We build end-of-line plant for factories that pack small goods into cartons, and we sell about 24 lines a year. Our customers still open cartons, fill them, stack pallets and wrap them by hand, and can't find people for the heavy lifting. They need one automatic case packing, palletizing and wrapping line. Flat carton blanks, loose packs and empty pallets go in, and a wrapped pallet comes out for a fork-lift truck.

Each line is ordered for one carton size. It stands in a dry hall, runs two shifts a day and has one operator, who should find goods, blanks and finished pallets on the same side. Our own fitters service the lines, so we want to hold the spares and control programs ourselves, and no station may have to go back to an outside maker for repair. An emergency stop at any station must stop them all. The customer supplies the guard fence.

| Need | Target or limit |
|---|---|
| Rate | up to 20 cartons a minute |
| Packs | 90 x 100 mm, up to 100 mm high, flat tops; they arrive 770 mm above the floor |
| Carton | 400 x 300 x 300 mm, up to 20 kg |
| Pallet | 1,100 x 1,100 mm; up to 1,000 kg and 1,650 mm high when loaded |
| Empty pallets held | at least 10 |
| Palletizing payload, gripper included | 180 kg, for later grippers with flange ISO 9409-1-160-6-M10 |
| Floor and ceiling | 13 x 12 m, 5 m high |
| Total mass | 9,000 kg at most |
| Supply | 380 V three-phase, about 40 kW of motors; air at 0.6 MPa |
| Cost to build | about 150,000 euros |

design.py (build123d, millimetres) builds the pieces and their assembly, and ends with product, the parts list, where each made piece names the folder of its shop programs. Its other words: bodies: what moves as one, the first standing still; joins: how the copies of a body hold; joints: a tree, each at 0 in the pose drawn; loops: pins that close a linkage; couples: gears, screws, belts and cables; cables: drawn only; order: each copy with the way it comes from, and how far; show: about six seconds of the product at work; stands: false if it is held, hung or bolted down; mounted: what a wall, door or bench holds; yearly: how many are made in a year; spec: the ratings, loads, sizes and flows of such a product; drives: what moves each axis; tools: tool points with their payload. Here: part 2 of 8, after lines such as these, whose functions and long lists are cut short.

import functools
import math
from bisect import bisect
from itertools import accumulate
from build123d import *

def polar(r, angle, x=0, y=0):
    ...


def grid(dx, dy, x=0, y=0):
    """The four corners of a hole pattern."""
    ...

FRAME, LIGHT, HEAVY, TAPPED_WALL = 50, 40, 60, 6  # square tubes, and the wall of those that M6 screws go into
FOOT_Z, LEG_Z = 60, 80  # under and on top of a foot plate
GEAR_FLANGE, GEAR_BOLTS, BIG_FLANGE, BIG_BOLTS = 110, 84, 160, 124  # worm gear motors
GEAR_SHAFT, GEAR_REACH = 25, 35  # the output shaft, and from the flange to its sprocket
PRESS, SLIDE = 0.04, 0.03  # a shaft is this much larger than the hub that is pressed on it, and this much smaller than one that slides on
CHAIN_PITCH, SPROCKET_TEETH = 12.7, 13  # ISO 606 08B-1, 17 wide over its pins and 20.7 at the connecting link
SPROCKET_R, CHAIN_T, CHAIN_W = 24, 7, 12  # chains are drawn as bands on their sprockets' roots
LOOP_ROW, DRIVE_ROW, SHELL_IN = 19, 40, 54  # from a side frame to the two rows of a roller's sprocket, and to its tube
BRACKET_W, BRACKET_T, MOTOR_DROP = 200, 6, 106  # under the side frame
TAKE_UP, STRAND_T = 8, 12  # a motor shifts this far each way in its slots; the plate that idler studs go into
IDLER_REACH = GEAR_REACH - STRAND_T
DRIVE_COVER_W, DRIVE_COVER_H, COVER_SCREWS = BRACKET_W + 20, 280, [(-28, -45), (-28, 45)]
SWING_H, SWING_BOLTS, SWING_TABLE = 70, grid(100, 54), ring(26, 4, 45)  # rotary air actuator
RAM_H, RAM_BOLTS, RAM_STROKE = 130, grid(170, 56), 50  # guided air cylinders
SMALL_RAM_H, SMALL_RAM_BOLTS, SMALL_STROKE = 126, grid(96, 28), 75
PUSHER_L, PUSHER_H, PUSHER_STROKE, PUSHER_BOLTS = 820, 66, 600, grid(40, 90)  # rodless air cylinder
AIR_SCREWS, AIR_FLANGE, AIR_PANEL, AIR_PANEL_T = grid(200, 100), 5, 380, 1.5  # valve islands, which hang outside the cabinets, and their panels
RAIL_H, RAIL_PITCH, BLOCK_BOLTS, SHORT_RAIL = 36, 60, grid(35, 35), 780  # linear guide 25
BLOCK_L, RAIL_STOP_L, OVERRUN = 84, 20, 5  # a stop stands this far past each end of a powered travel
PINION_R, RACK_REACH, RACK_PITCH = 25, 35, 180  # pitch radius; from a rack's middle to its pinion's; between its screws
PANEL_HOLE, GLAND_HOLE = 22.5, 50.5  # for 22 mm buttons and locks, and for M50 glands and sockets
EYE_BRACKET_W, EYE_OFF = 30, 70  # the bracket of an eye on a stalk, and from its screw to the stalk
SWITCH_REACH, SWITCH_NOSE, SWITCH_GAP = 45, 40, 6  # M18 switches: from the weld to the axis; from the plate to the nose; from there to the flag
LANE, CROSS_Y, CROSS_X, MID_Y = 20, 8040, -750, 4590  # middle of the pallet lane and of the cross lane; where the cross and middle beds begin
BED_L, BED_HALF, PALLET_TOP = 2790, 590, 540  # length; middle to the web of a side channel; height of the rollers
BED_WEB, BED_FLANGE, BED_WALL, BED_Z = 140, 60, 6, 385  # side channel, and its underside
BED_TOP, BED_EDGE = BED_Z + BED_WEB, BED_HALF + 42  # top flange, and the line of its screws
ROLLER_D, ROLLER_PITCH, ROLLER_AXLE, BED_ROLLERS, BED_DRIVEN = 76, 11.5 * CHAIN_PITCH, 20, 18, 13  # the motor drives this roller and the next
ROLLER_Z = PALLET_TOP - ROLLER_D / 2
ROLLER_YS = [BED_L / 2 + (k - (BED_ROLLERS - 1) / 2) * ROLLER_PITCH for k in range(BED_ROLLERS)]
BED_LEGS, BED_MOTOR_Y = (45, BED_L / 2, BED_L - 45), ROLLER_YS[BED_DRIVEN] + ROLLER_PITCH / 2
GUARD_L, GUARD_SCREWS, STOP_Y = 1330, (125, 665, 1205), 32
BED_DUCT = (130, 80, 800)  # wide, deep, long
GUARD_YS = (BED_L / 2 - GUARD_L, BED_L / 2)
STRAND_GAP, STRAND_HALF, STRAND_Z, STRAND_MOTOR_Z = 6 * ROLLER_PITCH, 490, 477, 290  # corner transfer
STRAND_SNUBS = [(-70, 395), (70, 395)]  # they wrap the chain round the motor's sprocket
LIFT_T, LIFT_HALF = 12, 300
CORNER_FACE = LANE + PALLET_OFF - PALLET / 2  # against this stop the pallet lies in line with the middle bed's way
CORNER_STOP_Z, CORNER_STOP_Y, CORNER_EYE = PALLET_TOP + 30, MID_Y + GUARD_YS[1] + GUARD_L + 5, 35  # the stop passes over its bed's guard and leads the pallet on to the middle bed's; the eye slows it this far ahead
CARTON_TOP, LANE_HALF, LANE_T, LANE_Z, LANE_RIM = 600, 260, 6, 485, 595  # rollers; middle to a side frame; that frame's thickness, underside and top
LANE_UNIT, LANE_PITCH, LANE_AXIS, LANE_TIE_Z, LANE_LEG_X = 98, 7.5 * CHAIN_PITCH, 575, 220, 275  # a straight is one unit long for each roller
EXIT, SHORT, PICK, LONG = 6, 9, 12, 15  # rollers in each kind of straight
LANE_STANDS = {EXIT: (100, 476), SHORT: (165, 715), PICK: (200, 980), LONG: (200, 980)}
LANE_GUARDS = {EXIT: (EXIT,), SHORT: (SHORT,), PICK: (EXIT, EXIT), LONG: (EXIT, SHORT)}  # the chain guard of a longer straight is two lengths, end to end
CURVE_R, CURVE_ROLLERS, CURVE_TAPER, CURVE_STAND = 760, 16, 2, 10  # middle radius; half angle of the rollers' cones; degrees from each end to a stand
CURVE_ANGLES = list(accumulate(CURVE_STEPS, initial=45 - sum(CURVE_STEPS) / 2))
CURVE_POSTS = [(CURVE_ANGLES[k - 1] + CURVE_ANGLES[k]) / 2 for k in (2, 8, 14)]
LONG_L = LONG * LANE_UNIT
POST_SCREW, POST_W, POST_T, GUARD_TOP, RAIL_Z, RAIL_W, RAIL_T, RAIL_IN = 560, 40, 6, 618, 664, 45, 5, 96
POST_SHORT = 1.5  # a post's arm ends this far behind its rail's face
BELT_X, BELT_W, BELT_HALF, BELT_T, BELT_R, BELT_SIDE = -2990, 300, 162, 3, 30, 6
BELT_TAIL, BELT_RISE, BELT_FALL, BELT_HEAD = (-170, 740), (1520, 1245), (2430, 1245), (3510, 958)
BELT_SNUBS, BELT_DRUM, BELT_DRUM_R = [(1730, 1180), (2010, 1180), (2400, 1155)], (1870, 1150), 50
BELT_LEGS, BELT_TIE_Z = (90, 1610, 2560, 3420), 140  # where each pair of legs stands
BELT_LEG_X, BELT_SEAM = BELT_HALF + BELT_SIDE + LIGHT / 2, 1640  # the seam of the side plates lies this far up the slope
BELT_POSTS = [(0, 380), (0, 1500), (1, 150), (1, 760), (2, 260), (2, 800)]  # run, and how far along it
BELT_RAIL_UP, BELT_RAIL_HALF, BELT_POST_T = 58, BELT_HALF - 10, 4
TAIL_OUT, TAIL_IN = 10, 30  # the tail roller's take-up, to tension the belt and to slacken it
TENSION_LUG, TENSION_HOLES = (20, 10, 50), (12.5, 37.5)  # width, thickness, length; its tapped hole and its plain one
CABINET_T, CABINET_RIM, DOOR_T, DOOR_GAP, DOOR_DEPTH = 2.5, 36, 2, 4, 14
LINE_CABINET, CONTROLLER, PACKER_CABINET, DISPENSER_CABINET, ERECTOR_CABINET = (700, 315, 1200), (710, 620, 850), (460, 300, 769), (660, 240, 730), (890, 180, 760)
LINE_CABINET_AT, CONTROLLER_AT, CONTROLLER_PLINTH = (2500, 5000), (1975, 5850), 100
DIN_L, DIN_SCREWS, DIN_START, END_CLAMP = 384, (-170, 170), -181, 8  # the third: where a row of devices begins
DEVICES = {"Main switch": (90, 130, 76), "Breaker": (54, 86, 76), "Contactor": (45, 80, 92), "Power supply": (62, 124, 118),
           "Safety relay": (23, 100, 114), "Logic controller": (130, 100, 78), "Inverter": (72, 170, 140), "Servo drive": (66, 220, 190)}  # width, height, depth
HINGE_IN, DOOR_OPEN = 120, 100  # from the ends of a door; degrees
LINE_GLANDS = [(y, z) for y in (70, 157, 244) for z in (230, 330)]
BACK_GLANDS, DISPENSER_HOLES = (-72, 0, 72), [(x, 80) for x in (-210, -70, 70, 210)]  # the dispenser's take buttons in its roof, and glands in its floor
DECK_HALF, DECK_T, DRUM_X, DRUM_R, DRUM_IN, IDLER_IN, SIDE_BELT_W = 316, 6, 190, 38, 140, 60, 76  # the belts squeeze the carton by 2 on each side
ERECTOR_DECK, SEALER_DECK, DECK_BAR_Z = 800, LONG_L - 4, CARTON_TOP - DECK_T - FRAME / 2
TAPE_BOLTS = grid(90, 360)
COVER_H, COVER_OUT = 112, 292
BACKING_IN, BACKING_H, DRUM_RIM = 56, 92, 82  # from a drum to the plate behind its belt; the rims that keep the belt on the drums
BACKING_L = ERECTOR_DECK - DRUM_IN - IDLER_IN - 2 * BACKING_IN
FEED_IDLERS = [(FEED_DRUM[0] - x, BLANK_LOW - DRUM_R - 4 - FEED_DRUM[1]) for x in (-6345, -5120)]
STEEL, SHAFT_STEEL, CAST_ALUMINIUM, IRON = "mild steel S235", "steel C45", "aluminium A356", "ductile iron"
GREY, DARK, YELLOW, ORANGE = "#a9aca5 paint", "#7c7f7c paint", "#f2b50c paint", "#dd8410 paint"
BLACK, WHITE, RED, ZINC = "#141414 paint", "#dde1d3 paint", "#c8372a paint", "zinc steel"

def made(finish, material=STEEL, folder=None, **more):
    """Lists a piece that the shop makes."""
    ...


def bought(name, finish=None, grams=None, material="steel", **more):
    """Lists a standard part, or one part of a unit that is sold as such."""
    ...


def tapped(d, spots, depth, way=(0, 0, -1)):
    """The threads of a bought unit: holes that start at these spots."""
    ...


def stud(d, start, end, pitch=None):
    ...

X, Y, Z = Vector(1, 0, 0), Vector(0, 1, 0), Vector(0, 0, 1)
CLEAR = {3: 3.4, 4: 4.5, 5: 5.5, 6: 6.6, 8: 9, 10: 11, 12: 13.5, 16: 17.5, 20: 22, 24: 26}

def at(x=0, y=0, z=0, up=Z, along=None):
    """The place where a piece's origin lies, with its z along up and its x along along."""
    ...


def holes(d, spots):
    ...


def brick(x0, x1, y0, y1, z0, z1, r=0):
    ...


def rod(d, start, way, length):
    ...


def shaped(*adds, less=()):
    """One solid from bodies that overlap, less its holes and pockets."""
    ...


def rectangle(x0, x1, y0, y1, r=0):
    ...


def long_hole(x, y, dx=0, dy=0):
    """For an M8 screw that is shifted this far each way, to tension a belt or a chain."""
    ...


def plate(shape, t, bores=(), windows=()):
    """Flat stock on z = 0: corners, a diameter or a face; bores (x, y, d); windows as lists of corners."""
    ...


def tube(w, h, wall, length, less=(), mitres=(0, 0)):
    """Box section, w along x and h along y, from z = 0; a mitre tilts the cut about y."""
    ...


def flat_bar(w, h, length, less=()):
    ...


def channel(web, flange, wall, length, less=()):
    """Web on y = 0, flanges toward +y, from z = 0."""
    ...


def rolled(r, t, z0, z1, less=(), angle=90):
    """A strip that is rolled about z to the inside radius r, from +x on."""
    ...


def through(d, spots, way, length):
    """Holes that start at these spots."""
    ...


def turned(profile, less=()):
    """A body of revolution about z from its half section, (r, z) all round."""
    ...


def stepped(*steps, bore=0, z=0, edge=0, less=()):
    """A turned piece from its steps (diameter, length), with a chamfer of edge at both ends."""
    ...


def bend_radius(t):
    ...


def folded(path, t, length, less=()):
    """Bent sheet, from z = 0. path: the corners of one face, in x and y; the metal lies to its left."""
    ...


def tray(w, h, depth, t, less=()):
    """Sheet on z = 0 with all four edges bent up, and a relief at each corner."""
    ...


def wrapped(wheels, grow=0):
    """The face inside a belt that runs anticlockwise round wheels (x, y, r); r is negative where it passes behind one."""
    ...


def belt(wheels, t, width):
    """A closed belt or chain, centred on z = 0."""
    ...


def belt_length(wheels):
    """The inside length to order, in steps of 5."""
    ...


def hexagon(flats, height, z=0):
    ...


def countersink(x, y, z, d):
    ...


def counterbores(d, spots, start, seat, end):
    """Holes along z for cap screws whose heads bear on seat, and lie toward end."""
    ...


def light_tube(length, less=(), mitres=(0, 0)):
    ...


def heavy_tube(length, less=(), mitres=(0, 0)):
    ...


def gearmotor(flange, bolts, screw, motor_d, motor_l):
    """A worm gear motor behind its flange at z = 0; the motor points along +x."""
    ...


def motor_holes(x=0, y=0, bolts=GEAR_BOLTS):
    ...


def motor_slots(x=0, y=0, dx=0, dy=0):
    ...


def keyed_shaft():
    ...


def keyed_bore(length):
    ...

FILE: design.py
FAST, SLOW, BIG = (f"worm gear motor 380 V {kind}, with thermal switch" for kind in ("0.55 kW 1:10", "0.55 kW 1:30, braked", "1.5 kW 1:30, braked"))
GEAR_THREADS = tapped(8, grid(GEAR_BOLTS, GEAR_BOLTS), 22)


@bought(FAST, "#39423f paint", 10500, threads=GEAR_THREADS)
def make_fast_motor():
    return gearmotor(GEAR_FLANGE, GEAR_BOLTS, 8, 120, 200)


@bought(FAST, "steel", 550)
def make_fast_motor_shaft():
    return keyed_shaft()


@bought(SLOW, "#39423f paint", 12000, threads=GEAR_THREADS)
def make_slow_motor():
    return gearmotor(GEAR_FLANGE, GEAR_BOLTS, 8, 120, 200)


@bought(SLOW, "steel", 550)
def make_slow_motor_shaft():
    return keyed_shaft()


@bought(BIG, "#39423f paint", 28000, threads=tapped(10, grid(BIG_BOLTS, BIG_BOLTS), 28))
def make_big_motor():
    return gearmotor(BIG_FLANGE, BIG_BOLTS, 10, 170, 290)


@bought(BIG, "steel", 550)
def make_big_motor_shaft():
    return keyed_shaft()


def sprocket_on_hub(r, hub):
    return stepped((hub, GEAR_REACH - CHAIN_W / 2 - 12), (2 * r, CHAIN_W), z=12, less=keyed_bore(50))


@bought("sprocket 08B, 13 teeth, keyed bore 25", "blackened steel", 230)
def make_sprocket():
    return sprocket_on_hub(SPROCKET_R, 40)


@bought("sprocket 08B for two single chains, 13 teeth, keyed bore 25", "blackened steel", 420)
def make_double_sprocket():
    return stepped((2 * SPROCKET_R, DRIVE_ROW - LOOP_ROW + CHAIN_W), z=BRACKET_T + LOOP_ROW - CHAIN_W / 2, less=keyed_bore(60))


FLANGE_BEARING = "square flange bearing, shaft 25, tapped M8"


@bought(FLANGE_BEARING, "#39423f paint", 1300, threads=tapped(8, grid(GEAR_BOLTS, GEAR_BOLTS), 14, Z))
def make_flange_bearing():
    return shaped(brick(-54, 54, -54, 54, 0, 14, 12), rod(70, (0, 0, 0), Z, 28), less=[stepped((38.1, 8), (46.1, 12), (38.1, 8)), *through(8, grid(GEAR_BOLTS, GEAR_BOLTS), Z, 14)])


@bought(FLANGE_BEARING, "steel", 190)
def make_flange_bearing_ring():
    return stepped((38, 6.1), (46, 11.8), (38, 14), bore=GEAR_SHAFT, z=2)


IDLER = "idler sprocket 08B, 13 teeth, on a ball bearing and stud M12"


@bought(IDLER, ZINC, 70, threads=stud(12, 0, -STRAND_T))
def make_idler_stud():
    return stepped((12, STRAND_T), (20, IDLER_REACH - 6.1), (14, 12.2), (20, 2), z=-STRAND_T)


@bought(IDLER, "blackened steel", 150)
def make_idler_sprocket():
    return stepped((2 * SPROCKET_R, CHAIN_W), bore=14.1, z=IDLER_REACH - CHAIN_W / 2)


@made(GREY)
def make_motor_bracket():
    """Under a side frame whose inner face is x = 0 and underside y = 0."""
    face, half = DRIVE_ROW + GEAR_REACH, BRACKET_W / 2
    return folded([(face, -MOTOR_DROP - 64), (face, 0), (-45, 0)], BRACKET_T, BRACKET_W, [
        brick(DRIVE_ROW - 13, DRIVE_ROW + 13, -10, 1, half - 76, half + 76), rod(56, (face, -MOTOR_DROP, half), -X, 10),
        *[at(face, -MOTOR_DROP, half, -X, Y) * plate(hole, 10) for hole in motor_slots(dx=TAKE_UP)],
        *through(6, [(x, 0, half + z) for x, z in COVER_SCREWS], -Y, 10)])


def drive_cover():
    """It closes the motor's chain on four sides; its screws are reached through the holes in its lower flange."""
    t, back, deep = 3, -50, DRIVE_ROW + GEAR_REACH - BRACKET_T - 3
    gap = bend_radius(t) + t + 0.5
    upright = folded([(-15, -BRACKET_T), (back, -BRACKET_T), (back, -DRIVE_COVER_H), (deep, -DRIVE_COVER_H)], t, DRIVE_COVER_W - 2 * gap)
    sides = folded([(deep, DRIVE_COVER_W), (back, DRIVE_COVER_W), (back, 0), (deep, 0)], t, DRIVE_COVER_H - BRACKET_T - 2 * gap)
    return shaped(Pos(0, 0, gap) * upright, at(0, -BRACKET_T - gap, 0, -Y, X) * sides,
                  less=[rod(d, (x, y, DRIVE_COVER_W / 2 + z), -Y, 12) for x, z in COVER_SCREWS for d, y in ((CLEAR[6], 0), (11.5, 8 - DRIVE_COVER_H))])


@made(ORANGE)
def make_curve_drive_cover():
    return drive_cover()


@made(GREY, folder="curve_drive_cover")
def make_drive_cover():
    return drive_cover()


def chain(*wheels):
    """Roller chain round sprockets at these spots, anticlockwise."""
    return belt([(*p, SPROCKET_R)[:3] for p in wheels], CHAIN_T, CHAIN_W)


def chain_name(*wheels):
    """The nearest even number of links round these sprockets; a motor's slots take up the rest."""
    pitch_line = wrapped([(*p, SPROCKET_R)[:3] for p in wheels], CHAIN_PITCH * SPROCKET_TEETH / math.tau - SPROCKET_R)
    return f"roller chain 08B-1, {2 * round(pitch_line.outer_wire().length / CHAIN_PITCH / 2)} pitches"


def pair(pitch, r=SPROCKET_R):
    return (-pitch / 2, 0, r), (pitch / 2, 0, r)


def over_motor(pitch, height, r=SPROCKET_R):
    """A motor's sprocket, and the two rollers that it drives."""
    return (0, 0), (pitch / 2, height + MOTOR_DROP, r), (-pitch / 2, height + MOTOR_DROP, r)


def roller_shell(d0, d1, half, axle, sprocket=SPROCKET_R):
    """A roller's tube on its bearings, between frames 2 x half apart, with sprockets at its low end."""
    a, z0, z1 = axle / 2 + 0.05, (SHELL_IN if sprocket else 4) - half, half - 4
    s0, s1 = LOOP_ROW - CHAIN_W / 2 - half, DRIVE_ROW + CHAIN_W / 2 - half
    end = [(a, s0), (sprocket, s0), (sprocket, s1), (a + 5, s1), (a + 5, z0)] if sprocket else [(a, z0)]
    return turned([*end, (d0 / 2, z0), (d1 / 2, z1), (a, z1), (a, z1 - 20), (d1 / 2 - 3, z1 - 20), (d0 / 2 - 3, z0 + 20), (a, z0 + 20)])


def slot_axle(half, d):
    """A fixed axle with square ends, which lie in slots of the side frames."""
    return shaped(stepped((d, 2 * half - 1.2), z=0.6 - half), brick(-5, 5, -5, 5, -half - 4.6, half + 4.6))


def screwed_axle(half, d=16):
    return stepped((d, 2 * half), z=-half, less=[rod(8, (0, 0, s * half), -s * Z, 22) for s in (1, -1)])


def axle_threads(half):
    return tapped(8, [(0, 0, half)], 20) + tapped(8, [(0, 0, -half)], 20, Z)


def slot(x, axis, top):
    """For an axle's square end."""
    return [(x - 5.15, top), (x - 5.15, axis - 5), (x + 5.15, axis - 5), (x + 5.15, top)]


SWING = "rotary air actuator, 20 N m at 6 bar, with hydraulic shock absorbers of 3 J as its stops, set to 90 degrees, and reed switches"


@bought(SWING, "aluminium", 2100, "aluminium", threads=tapped(8, SWING_BOLTS, 20, Z))
def make_swing_case():
    return shaped(brick(-75, 75, -40, 40, 0, SWING_H - 15, 5), less=[rod(40.1, (0, 0, 10), Z, 60), *through(8, SWING_BOLTS, Z, 22)])


@bought(SWING, "steel", 750, threads=tapped(8, [(*p, SWING_H) for p in SWING_TABLE], 14))
def make_swing_table():
    return stepped((40, SWING_H - 25), (74, 14), z=11, less=through(8, [(*p, SWING_H) for p in SWING_TABLE], -Z, 14))


RAM = "guided air cylinder 100 x 50, 4700 N at 6 bar, with reed switches"
RAM_RODS = [(-70, 0), (0, 0), (70, 0)]


@bought(RAM, "aluminium", 6200, "aluminium", threads=tapped(10, RAM_BOLTS, 26, Z))
def make_ram_case():
    return shaped(brick(-105, 105, -56, 56, 0, RAM_H - 28, 6), less=[*through(30.1, [(*p, 5) for p in RAM_RODS], Z, RAM_H), *through(10, RAM_BOLTS, Z, 28)])


@bought(RAM, "steel", 4700, threads=tapped(10, [(*p, RAM_H) for p in RAM_BOLTS], 26))
def make_ram_plate():
    return shaped(brick(-103, 103, -50, 50, RAM_H - 26, RAM_H, 6), *through(30, [(*p, 6) for p in RAM_RODS], Z, RAM_H - 10), less=through(10, RAM_BOLTS, Z, RAM_H))


SMALL_RAM = f"guided air cylinder 32 x {SMALL_STROKE}, 480 N at 6 bar, with reed switches"
SMALL_RAM_RODS = [(-32, 0), (0, 0), (32, 0)]


@bought(SMALL_RAM, "aluminium", 1800, "aluminium", threads=tapped(8, SWING_BOLTS, 18, Z))
def make_small_ram_case():
    return shaped(brick(-60, 60, -36, 36, 0, SMALL_RAM_H - 16, 4), less=[*through(16.1, [(*p, 5) for p in SMALL_RAM_RODS], Z, SMALL_RAM_H), *through(8, SWING_BOLTS, Z, 20)])


@bought(SMALL_RAM, "steel", 1050, threads=tapped(8, [(*p, SMALL_RAM_H) for p in SMALL_RAM_BOLTS], 14))
def make_small_ram_plate():
    return shaped(brick(-58, 58, -26, 26, SMALL_RAM_H - 14, SMALL_RAM_H, 4), *through(16, [(*p, 6) for p in SMALL_RAM_RODS], Z, SMALL_RAM_H - 10),
                  less=through(8, SMALL_RAM_BOLTS, Z, SMALL_RAM_H))


PUSHER = "rodless air cylinder 32 x 600 with guide, 480 N at 6 bar, with reed switches"
PUSHER_FEET = [(x, y) for x in (-15, 15) for y in (20, PUSHER_L - 20)]


@bought(PUSHER, "aluminium", 4200, "aluminium", threads=tapped(8, PUSHER_FEET, 20, Z))
def make_pusher_barrel():
    """It lies on z = 0, along +y."""
    ends = [brick(-30, 30, y, y + 40, 0, 60) for y in (0, PUSHER_L - 40)]
    return shaped(brick(-25, 25, 1, PUSHER_L - 1, 0, 40), brick(-30, 30, 1, PUSHER_L - 1, 40, 50), *ends, less=through(8, PUSHER_FEET, Z, 22))


@bought(PUSHER, "blackened steel", 900, "aluminium", threads=tapped(8, [(*p, PUSHER_H) for p in PUSHER_BOLTS], 14))
def make_pusher_slide():
    return shaped(brick(-38, 38, -70, 70, 32, PUSHER_H), less=[brick(-30.1, 30.1, -71, 71, 39.9, 50.1), brick(-25.1, 25.1, -71, 71, 0, 41),
                                                              *through(8, [(*p, PUSHER_H) for p in PUSHER_BOLTS], -Z, 15)])


RACK_SET, GUIDE = "rack set module 2, pinion of 25 teeth, rack cut to length", "linear guide 25, rail cut to length"


def rail_holes(length, pitch=RAIL_PITCH):
    count = int((length - 40) // pitch)
    return [length / 2 + (k - count / 2) * pitch for k in range(count + 1)]


def rack_holes(length):
    """A short rack has its screws as close as a rail's."""
    return rail_holes(length, RACK_PITCH if length > 3 * RACK_PITCH else RAIL_PITCH)


def guide_rail(length):
    """It lies on z = 0, along +y."""
    spots = [(0, y, 0) for y in rail_holes(length)]
    return shaped(brick(-11.5, 11.5, 0, length, 0, 22), less=[*[brick(x, x + 3, 0, length, 9, 15) for x in (-11.5, 8.5)], *through(7, spots, Z, 22),
                                                            *[rod(11, (0, y, 13), Z, 9) for _, y, _ in spots]])


def rail_rider(length, height):
    """What grips the waist of a rail."""
    half = length / 2
    return shaped(brick(-24, 24, -half, half, 6, height), less=[brick(-8.55, 8.55, -half, half, 0, 20), *[brick(-11.55, 11.55, -half, half, *z) for z in ((0, 9.05), (14.95, 22.05))]])


@bought(GUIDE, "steel", 600, threads=tapped(6, [(*p, RAIL_H) for p in BLOCK_BOLTS], 11))
def make_guide_block():
    return shaped(rail_rider(BLOCK_L, RAIL_H), less=through(6, [(*p, RAIL_H) for p in BLOCK_BOLTS], -Z, 12))


@bought("clamp-on end stop for linear guide 25, with a buffer", "blackened steel", 140)
def make_rail_stop():
    return rail_rider(RAIL_STOP_L, RAIL_H - 4)


def rack(length):
    """It lies on z = 0, along +y; its teeth are drawn to their pitch line"""
    return shaped(brick(-10, 10, 0, length, 0, 20), less=counterbores(6, [(0, y) for y in rack_holes(length)], 0, 12, 20))


@bought(RACK_SET, "blackened steel", 210)
def make_pinion():
    return stepped((2 * PINION_R - 0.4, 18), z=23, less=keyed_bore(50))


@bought(GUIDE, "steel", 2500)
def make_short_rail():
    return guide_rail(SHORT_RAIL)


@bought("diffuse photo eye 24 V PNP, range set up to 2 m, on a stalk M8", "#6c6f6c plastic", 260, threads=stud(8, 0, -8))
def make_photo_eye():
    return shaped(stepped((8, 8), (19, 6), (12, 260), z=-8), brick(-10, 34, -10, 10, 80, 112, 3), rod(14, (34, 0, 96), X, 4))


@made(DARK)
def make_switch_plate():
    """Its front lies on z = 0, and it is welded on by its edge toward -x"""
    return shaped(Pos(0, 0, -4) * plate([(-SWITCH_REACH, -30), (18, -16, 4), (18, 16, 4), (-SWITCH_REACH, 30)], 4, [(0, 0, 18.5)]))


def barrel_switch():
    """With its front nut."""
    return stepped((18, 25), (26, 4), (18, SWITCH_NOSE - 4), z=-25)


SWITCH_THREAD = stud(18, 0, -25, 1)


@bought("inductive proximity switch M18 x 1, 24 V PNP, 8 mm, with keyed plug M12", "brass", 70, "brass", threads=SWITCH_THREAD)
def make_proximity_switch():
    return barrel_switch()


@bought("photo eye M18 x 1, 24 V PNP, background cut off at a set distance of 30 mm to 2 m, with keyed plug M12", "#17181a plastic", 30, "plastic", threads=SWITCH_THREAD)
def make_barrel_eye():
    return barrel_switch()


@bought("lock nut M18 x 1", "brass", 7, "brass", threads=[{**stud(18, 0, 4, 1)[0], "male": False}])
def make_switch_nut():
    return shaped(hexagon(24, 4), less=[rod(18, (0, 0, 0), Z, 4)])


PANEL_THREAD = stud(22, 0, -16, 1.5)


@bought("lock nut M22 x 1.5", "#17181a plastic", 4, "plastic", threads=[{**stud(22, 0, 6, 1.5)[0], "male": False}])
def make_lock_nut():
    return shaped(hexagon(28, 6), less=[rod(22, (0, 0, 0), Z, 6)])


def panel_part(*steps, behind=16):
    """What goes through a 22 mm hole at z = 0."""
    return stepped((22, behind), *steps, z=-behind)


@bought("cable gland M50 x 1.5, bore 38, with an insert for up to six cables or a bundle of hoses", "#17181a plastic", 90, "plastic", threads=stud(50, 0, -16, 1.5))
def make_gland():
    return shaped(stepped((50, 16), (55, 26), (48, 4), z=-16), hexagon(60, 6), less=[rod(38, (0, 0, -20), Z, 60)])


@bought("push button 22 mm, 1 NO, lit 24 V", "#1d7a3a plastic", 35, "plastic", threads=PANEL_THREAD)
def make_green_button():
    return panel_part((30, 10), (23, 3), behind=45)


@bought("push button 22 mm, 1 NC", "#c4281c plastic", 35, "plastic", threads=PANEL_THREAD)
def make_red_button():
    return panel_part((30, 10), (23, 3), behind=45)


@bought("emergency stop button 22 mm, twist release, 2 NC", "#c4281c plastic", 80, "plastic", threads=PANEL_THREAD)
def make_stop_button():
    return panel_part((60, 2), (30, 16), (44, 12), (34, 4), behind=45)


TOWER = "signal tower 50 mm, 24 V, red, amber and green"


@bought(TOWER, "#d9dbd8 plastic", 200, "plastic", threads=PANEL_THREAD)
def make_tower_stem():
    return panel_part((46, 8), (20, 82), (50, 45))


@bought(TOWER, "#2f9a4c plastic", 50, "plastic")
def make_green_lamp():
    return stepped((50, 48), z=135)


@bought(TOWER, "#e8962a plastic", 50, "plastic")
def make_amber_lamp():
    return stepped((50, 48), z=183)


@bought(TOWER, "#a8231b plastic", 55, "plastic")
def make_red_lamp():
    return stepped((50, 48), (42, 6), z=231)


# ---------------------------------------------------------------------------------------------------------------------
# Pallet beds and corner transfer
# ---------------------------------------------------------------------------------------------------------------------
@made(GREY)
def make_bed_channel():
    """+x is up."""
    half = BED_WEB / 2
    return channel(BED_WEB, BED_FLANGE, BED_WALL, BED_L, [
        *through(ROLLER_AXLE - 3.5, [(ROLLER_Z - BED_Z - half, 0, y) for y in ROLLER_YS], Y, BED_WALL),
        *through(CLEAR[12], [(-half, 33, y) for y in BED_LEGS], X, BED_WALL),
        *through(CLEAR[6], [(-half, -x, BED_L - BED_MOTOR_Y + y) for x, y in COVER_SCREWS], X, BED_WALL),
        *through(6, [(half, BED_EDGE - BED_HALF, y) for y in (STOP_Y, BED_L - STOP_Y, *(a + b for a in GUARD_YS for b in GUARD_SCREWS))], -X, BED_WALL)])


@made(GREY)
def make_bed_leg():
    return heavy_tube(BED_Z - 22)


@made(GREY)
def make_bed_foot():
    return plate(rectangle(-95, 35, -45, 45, 8), 10, [(-65, 0, CLEAR[12])])


@made(GREY)
def make_bed_leg_cap():
    return plate(rectangle(-33, 27, -36, 36), 12, [(0, 0, 12)])


@made(GREY)
def make_bed_tie():
    return tube(60, 40, 3, 2 * BED_HALF)


@made(GREY)
def make_bed_stop():
    return tube(40, 60, 3, 2 * (BED_HALF + BED_FLANGE), [rod(d, (x, 0, BED_HALF + BED_FLANGE + s * BED_EDGE), X, 3) for s in (1, -1) for x, d in ((-20, CLEAR[6]), (17, 14))])


@made(GREY)
def make_stop_bracket():
    """From the bed's two end ties it reaches under the first roller, and rises before the second to the stop's face at x = 0"""
    tie, under = CROSS_X + BED_LEGS[0] + 20 - CORNER_FACE, BED_Z - 15
    return plate([(tie, 140), (tie + 30, 140), (0, under), (0, CORNER_STOP_Z), (-44, CORNER_STOP_Z), (-44, under + 60, 10), (tie, under)], 10)


@made(YELLOW)
def make_bed_guard():
    return folded([(-50, 0), (22, 0), (22, 40), (92, 40)], 2, GUARD_L, through(CLEAR[6], [(0, 0, z) for z in GUARD_SCREWS], Y, 2))


@made(YELLOW)
def make_bed_guide():
    return folded([(-18, 0), (40, 0), (40, 42)], 3, GUARD_L, through(CLEAR[6], [(0, 0, z) for z in GUARD_SCREWS], Y, 3))


@made(ORANGE)
def make_guard_end():
    """It closes the front end of a bed's chains."""
    return plate(rectangle(-BED_FLANGE, SHELL_IN, 0, BED_WEB, 4), 3)


@made(YELLOW)
def make_eye_bracket():
    return plate(rectangle(-150, 16, -EYE_BRACKET_W / 2, EYE_BRACKET_W / 2, 4), 8, [(0, 0, CLEAR[6]), (-EYE_OFF, 0, 8)])


@made(ORANGE)
def make_bed_terminal_cover():
    return folded([(10, 0), (105, 0), (105, -170), (30, -170)][::-1], 2, 260)


@made(ORANGE)
def make_bed_duct():
    """It runs under the outfeed's rollers, from the first terminal cover inward."""
    wide, deep, length = BED_DUCT
    return folded([(wide, -deep), (wide, 0), (0, 0), (0, -deep)], 2, length)


PALLET_ROLLER = "pallet conveyor roller 76 x 1120 with double sprocket, 6204 bearings, 600 kg"


@bought(PALLET_ROLLER, ZINC, 2900)
def make_pallet_axle():
    return stepped((ROLLER_AXLE - 4, 12), (ROLLER_AXLE, 2 * BED_HALF - 0.4), (ROLLER_AXLE - 4, 12), z=-11.8 - BED_HALF)


@bought(PALLET_ROLLER, "#dfe0dd paint", 7000)
def make_pallet_roller():
    return roller_shell(ROLLER_D, ROLLER_D, BED_HALF, ROLLER_AXLE)


@bought(chain_name(*pair(ROLLER_PITCH)), "blackened steel", 320)
def make_bed_chain():
    return chain(*pair(ROLLER_PITCH))


@bought(chain_name(*over_motor(ROLLER_PITCH, ROLLER_Z - BED_Z)), "blackened steel", 540)
def make_bed_drive_chain():
    return chain(*over_motor(ROLLER_PITCH, ROLLER_Z - BED_Z))


LIFT_RAMS = [(x + a, b) for x in (-260, 260) for a, b in RAM_BOLTS]

STRAND_FACE, LIFT_Z, STRAND_ENDS = STRAND_GAP / 2 - 15, LEG_Z - FOOT_Z + LIFT_T + RAM_H, [(-STRAND_HALF, STRAND_Z), (STRAND_HALF, STRAND_Z)]
STRAND_WHEELS = [(0, STRAND_MOTOR_Z), (*STRAND_SNUBS[1], -SPROCKET_R - CHAIN_T), *STRAND_ENDS[::-1], (*STRAND_SNUBS[0], -SPROCKET_R - CHAIN_T)]


@made(GREY)
def make_lift_table():
    """One rides on the rams, and a second lies under them"""
    return plate(rectangle(-STRAND_FACE, STRAND_FACE, -LIFT_HALF, LIFT_HALF), LIFT_T, holes(CLEAR[10], LIFT_RAMS))


@made("#b9c0c2 paint")
def make_strand_beam():
    """It stands on the lift table, between two rollers."""
    low, top = LIFT_Z + LIFT_T, STRAND_Z + SPROCKET_R
    corners = [(-LIFT_HALF, low), (LIFT_HALF, low), (STRAND_HALF + 25, top - 60), (STRAND_HALF + 25, top), (-STRAND_HALF - 25, top), (-STRAND_HALF - 25, top - 60)]
    return plate(corners, STRAND_T, [*holes(12, [*STRAND_ENDS, *STRAND_SNUBS]), motor_holes(0, STRAND_MOTOR_Z)[0]], motor_slots(0, STRAND_MOTOR_Z, dy=TAKE_UP))


@made(BLACK)
def make_strand_tie():
    return tube(HEAVY, LIGHT, 3, 2 * (STRAND_FACE - STRAND_T))


@made("#b9c0c2 paint")
def make_strand_track():
    return flat_bar(30, 12, 2 * STRAND_HALF - 70)


@bought(chain_name(*STRAND_WHEELS), "blackened steel", 1650)
def make_strand_chain():
    return chain(*STRAND_WHEELS)


# ---------------------------------------------------------------------------------------------------------------------
# Carton conveyors
# ---------------------------------------------------------------------------------------------------------------------
def post_spots(count):
    return [k * LANE_UNIT for k in (2, count - 2)]


def guard_starts(count):
    return [(part, start * LANE_UNIT) for part, start in zip(LANE_GUARDS[count], accumulate(LANE_GUARDS[count], initial=0))]


def guard_spots(count):
    return [start + y for part, start in guard_starts(count) for y in post_spots(part)]


def roller_spots(count):
    return [count * LANE_UNIT / 2 + (k - (count - 1) / 2) * LANE_PITCH for k in range(count)]


def lane_frame(count):
    length = count * LANE_UNIT
    slots = [p for y in roller_spots(count) for p in slot(y, LANE_AXIS, LANE_RIM)]
    return plate([(0, LANE_Z), (length, LANE_Z), (length, LANE_RIM), *slots[::-1], (0, LANE_RIM)], LANE_T, [(x, POST_SCREW, 6) for x in guard_spots(count)])


def lane_guard(count):
    return folded([(0, POST_SCREW - 12), (0, GUARD_TOP), (SHELL_IN + LANE_T, GUARD_TOP)], 2, count * LANE_UNIT, through(CLEAR[6], [(0, POST_SCREW, z) for z in post_spots(count)], -X, 2))


def spine(count):
    return LANE_STANDS[count][1] - LANE_STANDS[count][0] - LIGHT


@made(GREY)
def make_lane_leg():
    return light_tube(LANE_Z - LIGHT - LEG_Z)


@made(GREY)
def make_lane_bearer():
    return light_tube(2 * LANE_LEG_X + LIGHT)


@made(GREY)
def make_lane_tie():
    return light_tube(2 * LANE_LEG_X - LIGHT)


@made(GREY)
def make_short_tie():
    return light_tube(spine(EXIT))


@made(GREY)
def make_long_spine():
    return light_tube(spine(LONG))


@made(GREY)
def make_exit_frame():
    return lane_frame(EXIT)


@made(GREY)
def make_short_frame():
    return lane_frame(SHORT)


@made(GREY)
def make_pick_frame():
    return lane_frame(PICK)


@made(GREY)
def make_long_frame():
    return lane_frame(LONG)


@made(YELLOW)
def make_exit_guard():
    return lane_guard(EXIT)


@made(YELLOW)
def make_short_guard():
    return lane_guard(SHORT)


@bought(chain_name(*pair(LANE_PITCH)), "blackened steel", 250)
def make_lane_chain():
    return chain(*pair(LANE_PITCH))


@bought(chain_name(*over_motor(LANE_PITCH, LANE_AXIS - LANE_Z)), "blackened steel", 460)
def make_lane_drive_chain():
    return chain(*over_motor(LANE_PITCH, LANE_AXIS - LANE_Z))


@made(GREY)
def make_rail_post():
    return folded([(0, POST_SCREW - 12), (0, RAIL_Z - POST_T), (RAIL_IN + RAIL_T / 2 - POST_SHORT, RAIL_Z - POST_T)], POST_T, POST_W, [rod(CLEAR[6], (0, POST_SCREW, POST_W / 2), -X, POST_T)])


@made(GREY)
def make_carton_stop():
    """It stands between the side frames, with a notch for the chain."""
    return plate([(-LANE_HALF, LANE_Z), (LANE_HALF, LANE_Z), (LANE_HALF, 660, 10), (-200, 660, 10), (-200, 535), (-LANE_HALF, 535)], 6)


@made(BLACK)
def make_short_black_rail():
    return flat_bar(RAIL_T, RAIL_W, SHORT * LANE_UNIT - 2)


@made(WHITE, folder="short_black_rail")
def make_short_light_rail():
    return flat_bar(RAIL_T, RAIL_W, SHORT * LANE_UNIT - 2)


@made(BLACK)
def make_long_black_rail():
    return flat_bar(RAIL_T, RAIL_W, LONG_L - 2)


@made(WHITE, folder="long_black_rail")
def make_long_light_rail():
    return flat_bar(RAIL_T, RAIL_W, LONG_L - 2)


CARTON_ROLLER = "conveyor roller 50 x 460 with double sprocket, 6202 bearings"


@bought(CARTON_ROLLER, ZINC, 820)
def make_carton_axle():
    return slot_axle(LANE_HALF, 16)


@bought(CARTON_ROLLER, "#cfd1d0 paint", 1700)
def make_carton_roller():
    return roller_shell(50, 50, LANE_HALF, 16)


def cone_axis(r):
    """The axles of a curve slope, so that the cones' tops are level."""
    return CARTON_TOP - r * math.tan(math.radians(CURVE_TAPER))


def on_curve(angle):
    """Across a curve about the origin; +x points inward."""
    return Rot(0, 0, angle) * Pos(CURVE_R, 0) * Rot(0, 0, 180)


def cone_place(angle):
    return on_curve(angle) * Pos(0, 0, cone_axis(CURVE_R)) * Rot(0, -CURVE_TAPER, 0) * at(up=X)


def radial(d, r, angles):
    return [Rot(0, 0, a) * rod(d, (r - 5, 0, POST_SCREW), X, 20) for a in angles]


def curve_frame(r):
    slots = [Rot(0, 0, a) * brick(r - 5, r + 10, -5.15, 5.15, cone_axis(r + (4.6 if r > CURVE_R else LANE_T - 0.4)) - 5, LANE_RIM + 1) for a in CURVE_ANGLES]
    return rolled(r, LANE_T, LANE_Z, LANE_RIM, [*slots, *radial(6, r, CURVE_POSTS)])


CURVE_OUT, CURVE_IN = CURVE_R + LANE_HALF + LANE_T, CURVE_R - LANE_HALF - LANE_T


@made(GREY)
def make_outer_frame():
    return curve_frame(CURVE_OUT - LANE_T)


@made(GREY)
def make_inner_frame():
    return curve_frame(CURVE_IN)


@made(YELLOW)
def make_curve_guard_side():
    return rolled(CURVE_OUT, 2, POST_SCREW - 12, GUARD_TOP, radial(CLEAR[6], CURVE_OUT, CURVE_POSTS))


@made(YELLOW)
def make_curve_guard_top():
    return rolled(CURVE_OUT - 68, 70, GUARD_TOP, GUARD_TOP + 2)


@made(BLACK)
def make_outer_black_rail():
    return rolled(CURVE_OUT - RAIL_IN - RAIL_T / 2, RAIL_T, RAIL_Z, RAIL_Z + RAIL_W)


@made(WHITE, folder="outer_black_rail")
def make_outer_light_rail():
    return rolled(CURVE_OUT - RAIL_IN - RAIL_T / 2, RAIL_T, RAIL_Z, RAIL_Z + RAIL_W)


@made(BLACK)
def make_inner_black_rail():
    return rolled(CURVE_IN + RAIL_IN - RAIL_T / 2, RAIL_T, RAIL_Z, RAIL_Z + RAIL_W)


@made(WHITE, folder="inner_black_rail")
def make_inner_light_rail():
    return rolled(CURVE_IN + RAIL_IN - RAIL_T / 2, RAIL_T, RAIL_Z, RAIL_Z + RAIL_W)


@made(GREY)
def make_curve_spine():
    return light_tube(CURVE_R * math.tan(math.radians(45 - CURVE_STAND)) - LIGHT / 2, mitres=(0, CURVE_STAND - 45))


CONE_ROLLER = "tapered conveyor roller 36 to 68 x 460 with double sprocket, 6202 bearings"


@bought(CONE_ROLLER, ZINC, 820)
def make_cone_axle():
    return slot_axle(LANE_HALF, 16)


@bought(CONE_ROLLER, "#151618 plastic", 1400)
def make_cone_roller():
    return roller_shell(68, 35.2, LANE_HALF, 16)


CONE_DROP = (cone_axis(CURVE_R + LANE_HALF) - LANE_Z + 0.2) * math.cos(math.radians(CURVE_TAPER))
CONE_SEAT = SPROCKET_R + 0.35  # a side-bow chain meets each sprocket a little aslant, and is drawn flat


@bought("side-bow " + chain_name(*pair(LANE_PITCH)), "blackened steel", 250)
def make_curve_chain():
    return chain(*pair(LANE_PITCH, CONE_SEAT))


@bought("side-bow " + chain_name(*over_motor(LANE_PITCH, CONE_DROP)), "blackened steel", 440)
def make_curve_drive_chain():
    return chain(*over_motor(LANE_PITCH, CONE_DROP, CONE_SEAT))


# ---------------------------------------------------------------------------------------------------------------------
# Blue belt
# ---------------------------------------------------------------------------------------------------------------------
BELT_TOPS = [BELT_TAIL, BELT_RISE, BELT_FALL, BELT_HEAD]
BELT_RUNS = list(zip(BELT_TOPS, BELT_TOPS[1:]))
BELT_SLOPES = [math.degrees(math.atan2(b[1] - a[1], b[0] - a[0])) for a, b in BELT_RUNS]
BELT_END, SLIDER_L = math.dist(*BELT_RUNS[2]), math.dist(*BELT_RUNS[1]) - 90


def on_belt(run, along, up):
    """A spot beside a run of the belt, from the line through its rollers."""
    return polar(up, BELT_SLOPES[run] + 90, *polar(along, BELT_SLOPES[run], *BELT_RUNS[run][0]))


def knee(k, up):
    """The same where run k meets the one before it."""
    return on_belt(k, up * math.tan(math.radians(BELT_SLOPES[k] - BELT_SLOPES[k - 1]) / 2), up)


def belt_side(front):
    top, low = on_belt(0, BELT_SEAM, 28), on_belt(0, BELT_SEAM, -100)
    corners = [on_belt(0, -25, -45), on_belt(0, 80, -80), low, top, on_belt(0, -25, 28)] if front else [
        low, (1760, 1085), (2450, 1095), on_belt(2, BELT_END - 90, -75), on_belt(2, BELT_END + 25, -45), on_belt(2, BELT_END + 25, 28), knee(2, 28), knee(1, 28), top]
    spots = holes(CLEAR[8], [*BELT_TOPS[1:], *BELT_SNUBS]) + holes(6, [on_belt(*p, 8) for p in BELT_POSTS])
    take_up = [(*on_belt(0, along, up), r) for along, up, r in long_hole((TAIL_IN - TAIL_OUT) / 2, 0, (TAIL_IN + TAIL_OUT) / 2)]
    return plate(corners, BELT_SIDE, [p for p in spots + motor_holes(*BELT_DRUM) if (p[0] < top[0]) == front], [take_up] * front)


def belt_rail(front):
    low, high = BELT_RAIL_UP, BELT_RAIL_UP + RAIL_W
    return plate([on_belt(0, 20, low), on_belt(0, BELT_SEAM, low), on_belt(0, BELT_SEAM, high), on_belt(0, 20, high)] if front else [
        on_belt(0, BELT_SEAM + 1, low), knee(1, low), knee(2, low), on_belt(2, BELT_END, low), on_belt(2, BELT_END, high), knee(2, high), knee(1, high), on_belt(0, BELT_SEAM + 1, high)], RAIL_T)


@made(GREY)
def make_belt_front_side():
    return belt_side(True)


@made(GREY)
def make_belt_rear_side():
    return belt_side(False)


@made(GREY)
def make_level_slider():
    return plate(rectangle(-SLIDER_L / 2, SLIDER_L / 2, -BELT_HALF, BELT_HALF), 3)


@made(GREY)
def make_long_tie():
    return light_tube(BELT_LEGS[1] - BELT_LEGS[0] - LIGHT)


@made(GREY)
def make_middle_tie():
    return light_tube(BELT_LEGS[2] - BELT_LEGS[1] - LIGHT)


@made(DARK)
def make_belt_post():
    top, arm = BELT_RAIL_UP - BELT_POST_T, BELT_HALF + BELT_SIDE - BELT_RAIL_HALF + RAIL_T / 2 - POST_SHORT
    return folded([(0, -6), (0, top), (arm, top)], BELT_POST_T, POST_W, [rod(CLEAR[6], (0, 8, POST_W / 2), -X, BELT_POST_T)])


@made(GREY)
def make_tension_lug():
    """One lies flat under the screw of the tail roller's axle; a second is welded on edge, and its screw pushes the first along the slot."""
    t = TENSION_LUG[1]
    return flat_bar(*TENSION_LUG, [rod(d, (0, -t / 2, z), Y, t) for d, z in zip((12, CLEAR[8]), TENSION_HOLES)])


@made(BLACK)
def make_belt_front_black_rail():
    return belt_rail(True)


@made(BLACK)
def make_belt_rear_black_rail():
    return belt_rail(False)


@made(WHITE, folder="belt_front_black_rail")
def make_belt_front_light_rail():
    return belt_rail(True)


@made(WHITE, folder="belt_rear_black_rail")
def make_belt_rear_light_rail():
    return belt_rail(False)


BELT_ROLLER = "belt conveyor roller 60 x 316, 6202 bearings, tapped axle"


@bought(BELT_ROLLER, ZINC, 500, threads=axle_threads(BELT_HALF))
def make_belt_axle():
    return screwed_axle(BELT_HALF)


@bought(BELT_ROLLER, ZINC, 1700)
def make_belt_roller():
    return roller_shell(2 * BELT_R, 2 * BELT_R, BELT_HALF, 16, 0)


@bought("lagged drive drum 100 x 300, bores 25, keyed", "black rubber", 5200)
def make_belt_drum():
    """From the gear motor's flange at z = 0."""
    return stepped((2 * BELT_DRUM_R, BELT_W), z=BELT_HALF + BELT_SIDE - BELT_W / 2, less=[*keyed_bore(44), rod(GEAR_SHAFT, (0, 0, BELT_W - 40), Z, 100)])


@made("steel", SHAFT_STEEL)
def make_drum_journal():
    """One half is pressed into the drum. It carries no torque, and the flange bearing's set screws hold it endwise."""
    tight, loose = (GEAR_SHAFT + PRESS) / 2, (GEAR_SHAFT - SLIDE) / 2
    return turned([(0, 0), (tight - 1, 0), (tight, 1), (tight, 50), (loose, 53), (loose, 104), (loose - 1, 105), (0, 105)])


BELT_WHEELS = [(*BELT_TAIL, BELT_R), (*BELT_SNUBS[0], -BELT_R - BELT_T), (*BELT_DRUM, BELT_DRUM_R), *[(*p, -BELT_R - BELT_T) for p in BELT_SNUBS[1:]], *[(*p, BELT_R) for p in BELT_TOPS[:0:-1]]]


@bought(f"conveyor belt {BELT_W} x {belt_length(BELT_WHEELS)} inside, blue, spliced in place", "#0b93de rubber", 8400, "rubber")
def make_blue_belt():
    return belt(BELT_WHEELS, BELT_T, BELT_W)


# ---------------------------------------------------------------------------------------------------------------------
# Control cabinets
# ---------------------------------------------------------------------------------------------------------------------
def din_levels(size):
    return [170 + 290 * k for k in range(4)] if size == LINE_CABINET else [size[2] * f for f in (0.3, 0.72)]


def cabinet_shell(size, less=()):
    """Back and sides, with a rim beside the door."""
    w, d, h = size
    a = w / 2
    return folded([(a - CABINET_RIM, 0), (a, 0), (a, d), (-a, d), (-a, 0), (CABINET_RIM - a, 0)], CABINET_T, h,
                  [*through(CLEAR[5], [(x, d, z) for x in DIN_SCREWS for z in din_levels(size)], -Y, CABINET_T), *less])


def cabinet_end(size, spots=(), d=PANEL_HOLE):
    return plate(rectangle(-size[0] / 2, size[0] / 2, 0, size[1], 3), 3, holes(d, spots))


def door_size(size, leaves=1):
    return (size[0] - 2 * CABINET_RIM - (leaves + 1) * DOOR_GAP) / leaves, size[2] - 2 * DOOR_GAP


def door(size, leaves=1, spots=(), less=()):
    """Its face lies on z = 0, with its lock toward +x; y is down."""
    w, h = door_size(size, leaves)
    return tray(w, h, DOOR_DEPTH, DOOR_T, [*through(PANEL_HOLE, [(*p, 0) for p in [(w / 2 - 42, 0), *spots]], Z, DOOR_T), *less])


def louvres(x, y, z):
    """Vent slots in a side wall."""
    return [brick(x - 5, x + 5, y - 60, y + 60, z + 16 * k, z + 16 * k + 7) for k in range(8)]


def back_louvres(size):
    """Vent slots low and high in a back wall"""
    w, d, h = size
    count = (w - 60) // 130
    return [Pos(130 * (k - (count - 1) / 2), d) * brick(-60, 60, -5, 5, z, z + 7) for k in range(count) for z in (86, 102, 118, h - 44, h - 28)]


LINE_SIDE = LINE_CABINET[0] / 2
LINE_TOWER = (LINE_SIDE - 330, 130)


@made("#c3c6bb paint")
def make_line_cabinet():
    return cabinet_shell(LINE_CABINET, [*back_louvres(LINE_CABINET), *louvres(LINE_SIDE, 190, 1010), *louvres(-LINE_SIDE, 190, 120), *through(GLAND_HOLE, [(LINE_SIDE, *p) for p in LINE_GLANDS], -X, 3)])


@made("#e6e8e2 paint")
def make_line_cabinet_roof():
    return cabinet_end(LINE_CABINET, [LINE_TOWER])


@made("#c3c6bb paint")
def make_line_cabinet_floor():
    return plate(rectangle(-LINE_SIDE, LINE_SIDE, 0, LINE_CABINET[1], 3), LEG_Z - FOOT_Z, holes(16, grid(600, 230, 0, LINE_CABINET[1] / 2)))


@made("#c3c6bb paint")
def make_line_cabinet_door():
    vents = [brick(x - 60, x + 60, y + 16 * k, y + 16 * k + 7, -1, DOOR_T) for x in (-130, 0, 130) for y in (205, 335) for k in range(5)]
    return door(LINE_CABINET, spots=[MAIN_HANDLE, (0, -380), (-80, -260), (80, -260)], less=vents)


@made("#b9bdb6 paint")
def make_controller_cabinet():
    return cabinet_shell(CONTROLLER, [*back_louvres(CONTROLLER), *louvres(-CONTROLLER[0] / 2, 300, 600), *louvres(CONTROLLER[0] / 2, 300, 120), *through(GLAND_HOLE, [(x, CONTROLLER[1], 50) for x in BACK_GLANDS], -Y, 3)])


@made("#e6e8e2 paint")
def make_controller_end():
    return cabinet_end(CONTROLLER)


@made("#b9bdb6 paint")
def make_controller_door():
    return door(CONTROLLER, spots=[(-200, -300)])


@made(BLACK)
def make_controller_plinth():
    return tube(60, CONTROLLER_PLINTH - 3, 3, CONTROLLER[0])


HINGE = "weld-on door hinge 40 x 50 with a stop at 100 degrees"


@bought(HINGE, "#17181a paint", 65)
def make_hinge_pin_leaf():
    stop = Pos(0, -7) * Rot(0, 0, 28 - DOOR_OPEN) * brick(0, 14, -5, 0, 10.1, 20)
    knuckles = shaped(rod(12, (0, -7, -20), Z, 40), brick(-26, -3, -3, 0, -20, 20), brick(-9, -3, -7, 0, -20, 20), stop, less=[rod(12.4, (0, -7, -10.1), Z, 20.2)])
    return shaped(knuckles, rod(6, (0, -7, -15), Z, 30))


@bought(HINGE, "#17181a paint", 30)
def make_hinge_door_leaf():
    return shaped(rod(12, (0, -7, -10), Z, 20), brick(3, 26, -3, 0, -10, 10), brick(3, 14, -7, 0, -10, 10), less=[rod(6.1, (0, -7, -10), Z, 20)])


@bought("cabinet handle with latch and cylinder lock, 22 mm", "#17181a plastic", 110, "plastic", threads=PANEL_THREAD)
def make_door_handle():
    return shaped(panel_part(), brick(-15, 15, -28, 110, 0, 14, 10), rod(18, (0, 0, 13), Z, 3), less=[brick(-1, 1, -5, 5, 10, 16)])


@bought("cabinet lock with latch, round, 22 mm", "chrome", 60, "zinc", threads=PANEL_THREAD)
def make_door_lock():
    return shaped(panel_part(), stepped((32, 3), (28, 3)), less=[brick(-1, 1, -5, 5, 1, 6)])


@bought("magnetic door catch, weld-on, 60 N", ZINC, 60)
def make_door_catch():
    return brick(-20, 20, 0, 20, 0, 22, 2)


@bought(f"DIN rail 35 x 7.5, {DIN_L} long", ZINC, 130)
def make_din_rail():
    """On z = 0, along x."""
    half = DIN_L / 2
    return shaped(brick(-half, half, -13.5, 13.5, 0, 7.5), brick(-half, half, -17.5, 17.5, 6.5, 7.5),
                  less=[brick(-half, half, -12.5, 12.5, 1, 8), *through(CLEAR[5], [(x, 0, 0) for x in DIN_SCREWS], Z, 2)])


def din_device(w, h, d):
    """It snaps over the lips of a DIN rail on z = 0."""
    return shaped(brick(0, w, -h / 2, h / 2, 4, 0.7 * d), brick(0, w, -h / 4, h / 4, 5, d), less=[brick(0, w, -17.6, 17.6, 6.4, 7.55), brick(0, w, -17, 17, 0, 7)])


@bought("end clamp for DIN rail 35", "#8d908d plastic", 9, "plastic")
def make_end_clamp():
    return din_device(END_CLAMP, 48, 36)


MAIN_SWITCH = "main switch and circuit breaker 3 poles, 400 V 80 A, with a shaft and a door handle for padlocks, which bars the door while it is on"
MAIN_HANDLE = (DIN_START + DEVICES["Main switch"][0] / 2, LINE_CABINET[2] / 2 - din_levels(LINE_CABINET)[3])


@bought(MAIN_SWITCH, "#3a3d40 plastic", 1400, "plastic")
def make_main_switch():
    w, h, d = DEVICES["Main switch"]
    return shaped(din_device(w, h, d), brick(w / 2 - 3, w / 2 + 3, -3, 3, d - 1, LINE_CABINET[1] - CABINET_T - 10))


@bought(MAIN_SWITCH, "#c4281c plastic", 120, "plastic", threads=PANEL_THREAD)
def make_main_switch_handle():
    return shaped(panel_part((64, 8)), brick(-9, 9, -30, 30, 7, 32, 4), less=[rod(11, (0, 0, -16), Z, 9)])


@bought("circuit breaker 3 poles, 400 V 32 A", "#e3e3df plastic", 360, "plastic")
def make_breaker():
    return din_device(*DEVICES["Breaker"])


@bought("contactor 3 poles, 400 V 38 A, coil 24 V, with mirror contact", "#3a3d40 plastic", 380, "plastic")
def make_contactor():
    return din_device(*DEVICES["Contactor"])


@bought("power supply 400 V to 24 V 10 A", "aluminium", 900, "aluminium")
def make_power_supply():
    return din_device(*DEVICES["Power supply"])


@bought("safety relay 24 V, two channels", "#e8c21c plastic", 210, "plastic")
def make_safety_relay():
    return din_device(*DEVICES["Safety relay"])


@bought("PLC 24 V, 24 inputs and 16 outputs, with motion control and field bus", "#3a3d40 plastic", 520, "plastic")
def make_logic_controller():
    return din_device(*DEVICES["Logic controller"])


@bought("inverter 400 V 2.2 kW, with its own cooling fan and an input for its motors' thermal switches", "#25272a plastic", 1500, "plastic")
def make_inverter():
    return din_device(*DEVICES["Inverter"])


@bought("servo drive 400 V 20 A, peak 50 A, with brake output, resolver input and mains feedback of its braking energy", "#25272a plastic", 2600, "plastic")
def make_servo_drive():
    return din_device(*DEVICES["Servo drive"])


@bought("valve island 24 V IP65, eight 5/2 valves, with keyed plug, silencers, filter regulator and dump valve", "aluminium", 2400, "aluminium")
def make_valve_island():
    """It lies on z = 0, and y is up. From -x on: the filter regulator over its bowl, the dump valve, and the valves on their manifold."""
    regulator = [brick(-94, -48, -20, 25, 4, 60, 4), rod(38, (-71, -19, 34), -Y, 90), rod(32, (-71, 24, 34), Y, 45), brick(-52, -14, -16, 21, 4, 48, 3)]
    valves = [brick(-8 + 14 * k, 5 + 14 * k, -38, 38, 29, 62, 2) for k in range(8)]
    return shaped(brick(-115, 115, -60, 60, 0, AIR_FLANGE, 6), brick(-16, 105, -42, 42, 4, 30), *regulator, *valves, less=through(CLEAR[5], AIR_SCREWS, Z, AIR_FLANGE))


# ---------------------------------------------------------------------------------------------------------------------
# Taping tables
# ---------------------------------------------------------------------------------------------------------------------
def deck_screws(length):
    return [(s * (COVER_OUT + 13), y) for s in (-1, 1) for y in (190, length - 190)]


def deck_motor_screws(length):
    return [p for s in (-1, 1) for p in grid(GEAR_BOLTS, GEAR_BOLTS, s * DRUM_X, length - DRUM_IN)]


def deck(length):
    """The motors' screws are sunk, since the carton slides over them."""
    motors = [h for s in (-1, 1) for h in motor_holes(s * DRUM_X, length - DRUM_IN)]
    flat = plate(rectangle(-DECK_HALF, DECK_HALF, 0, length), DECK_T, [*motors, *holes(6, deck_screws(length)), *[(x, y + length / 2, 6) for x, y in TAPE_BOLTS]],
                 [rectangle(-34, 34, length / 2 - 165, length / 2 + 165, 2), *[long_hole(s * DRUM_X, IDLER_IN, dy=TAKE_UP) for s in (-1, 1)]])
    return shaped(flat, less=[countersink(*p, DECK_T, 8) for p in deck_motor_screws(length)])


def side_cover(length):
    """Its foot lies on y = 0; +x points to the lane."""
    return folded([(-24, 0), (0, 0), (0, COVER_H), (COVER_OUT - DRUM_X + DRUM_R - 4, COVER_H)], 2, length - 40, through(CLEAR[6], [(-13, 0, z) for z in (170, length - 210)], Y, 2))


def drums(*idlers):
    return [(*p, DRUM_R) for p in [(0, 0), *idlers]]


ERECTOR_DRUMS, SEALER_DRUMS, FEED_DRUMS = *(drums((length - DRUM_IN - IDLER_IN, 0)) for length in (ERECTOR_DECK, SEALER_DECK)), drums(*FEED_IDLERS)


@made("#6f726e paint")
def make_erector_deck():
    return deck(ERECTOR_DECK)


@made("#cfd0d0 paint")
def make_sealer_deck():
    return deck(SEALER_DECK)


@made(GREY)
def make_belt_backing():
    """The belt slides on its face at x = 0, which holds it against the carton between idler and drum"""
    return folded([(0, BACKING_H), (0, 0), (40, 0)], 4, BACKING_L)


@made("#eda40e paint")
def make_erector_belt_cover():
    return side_cover(ERECTOR_DECK)


@made(YELLOW)
def make_sealer_belt_cover():
    return side_cover(SEALER_DECK)


@bought(f"grip belt {SIDE_BELT_W} x {belt_length(ERECTOR_DRUMS)} inside", "black rubber", 520, "rubber")
def make_erector_belt():
    return belt(ERECTOR_DRUMS, 4, SIDE_BELT_W)


@bought(f"grip belt {SIDE_BELT_W} x {belt_length(SEALER_DRUMS)} inside", "#c9cacb rubber", 1000, "rubber")
def make_sealer_belt():
    return belt(SEALER_DRUMS, 4, SIDE_BELT_W)


@bought(f"grip belt {SIDE_BELT_W} x {belt_length(FEED_DRUMS)} inside, laced", "#2fb34a rubber", 1050, "rubber")
def make_feed_belt():
    return belt(FEED_DRUMS, 4, SIDE_BELT_W)


RIMMED_DRUM = (DRUM_RIM, 3.8), (2 * DRUM_R, SIDE_BELT_W + 0.4), (DRUM_RIM, 3.8)


@bought("belt drum 76 x 84 with rims, keyed bore 25", "aluminium", 950, "aluminium")
def make_side_drum():
    return stepped(*RIMMED_DRUM, z=16, less=keyed_bore(44))


SIDE_IDLER = "idler drum 76 x 84 with rims, on ball bearings, tapped axle"


@bought(SIDE_IDLER, ZINC, 260, threads=tapped(8, [(0, 0, 0)], 20, Z))
def make_side_idler_axle():
    return stepped((30, 9.9), (20, SIDE_BELT_W + 8.2), (30, 4), less=[rod(8, (0, 0, 0), Z, 22)])


@bought(SIDE_IDLER, "aluminium", 950, "aluminium")
def make_side_idler():
    return stepped(*RIMMED_DRUM, bore=20.1, z=10)


@bought("tape head for 48 mm tape, with sprung rollers, cutter and a roll", "#b6b8b2 paint", 6500)
def make_tape_head():
    """Its flange lies on z = 0; its rollers reach through to the carton, toward -z."""
    rollers = [rod(40, (-26, y, -2), X, 52) for y in (-120, 120)]
    return shaped(brick(-53, 53, -190, 190, 0, 4), brick(-32, 32, -160, 160, 1, 120), brick(-32, -26, -20, 20, 110, 240), rod(160, (-27, 0, 220), X, 54), *rollers,
                  less=[brick(-27, 27, -95, 95, -1, 110), rod(76, (-20, 0, 220), X, 60), *through(CLEAR[6], [(*p, 0) for p in TAPE_BOLTS], Z, 4)])
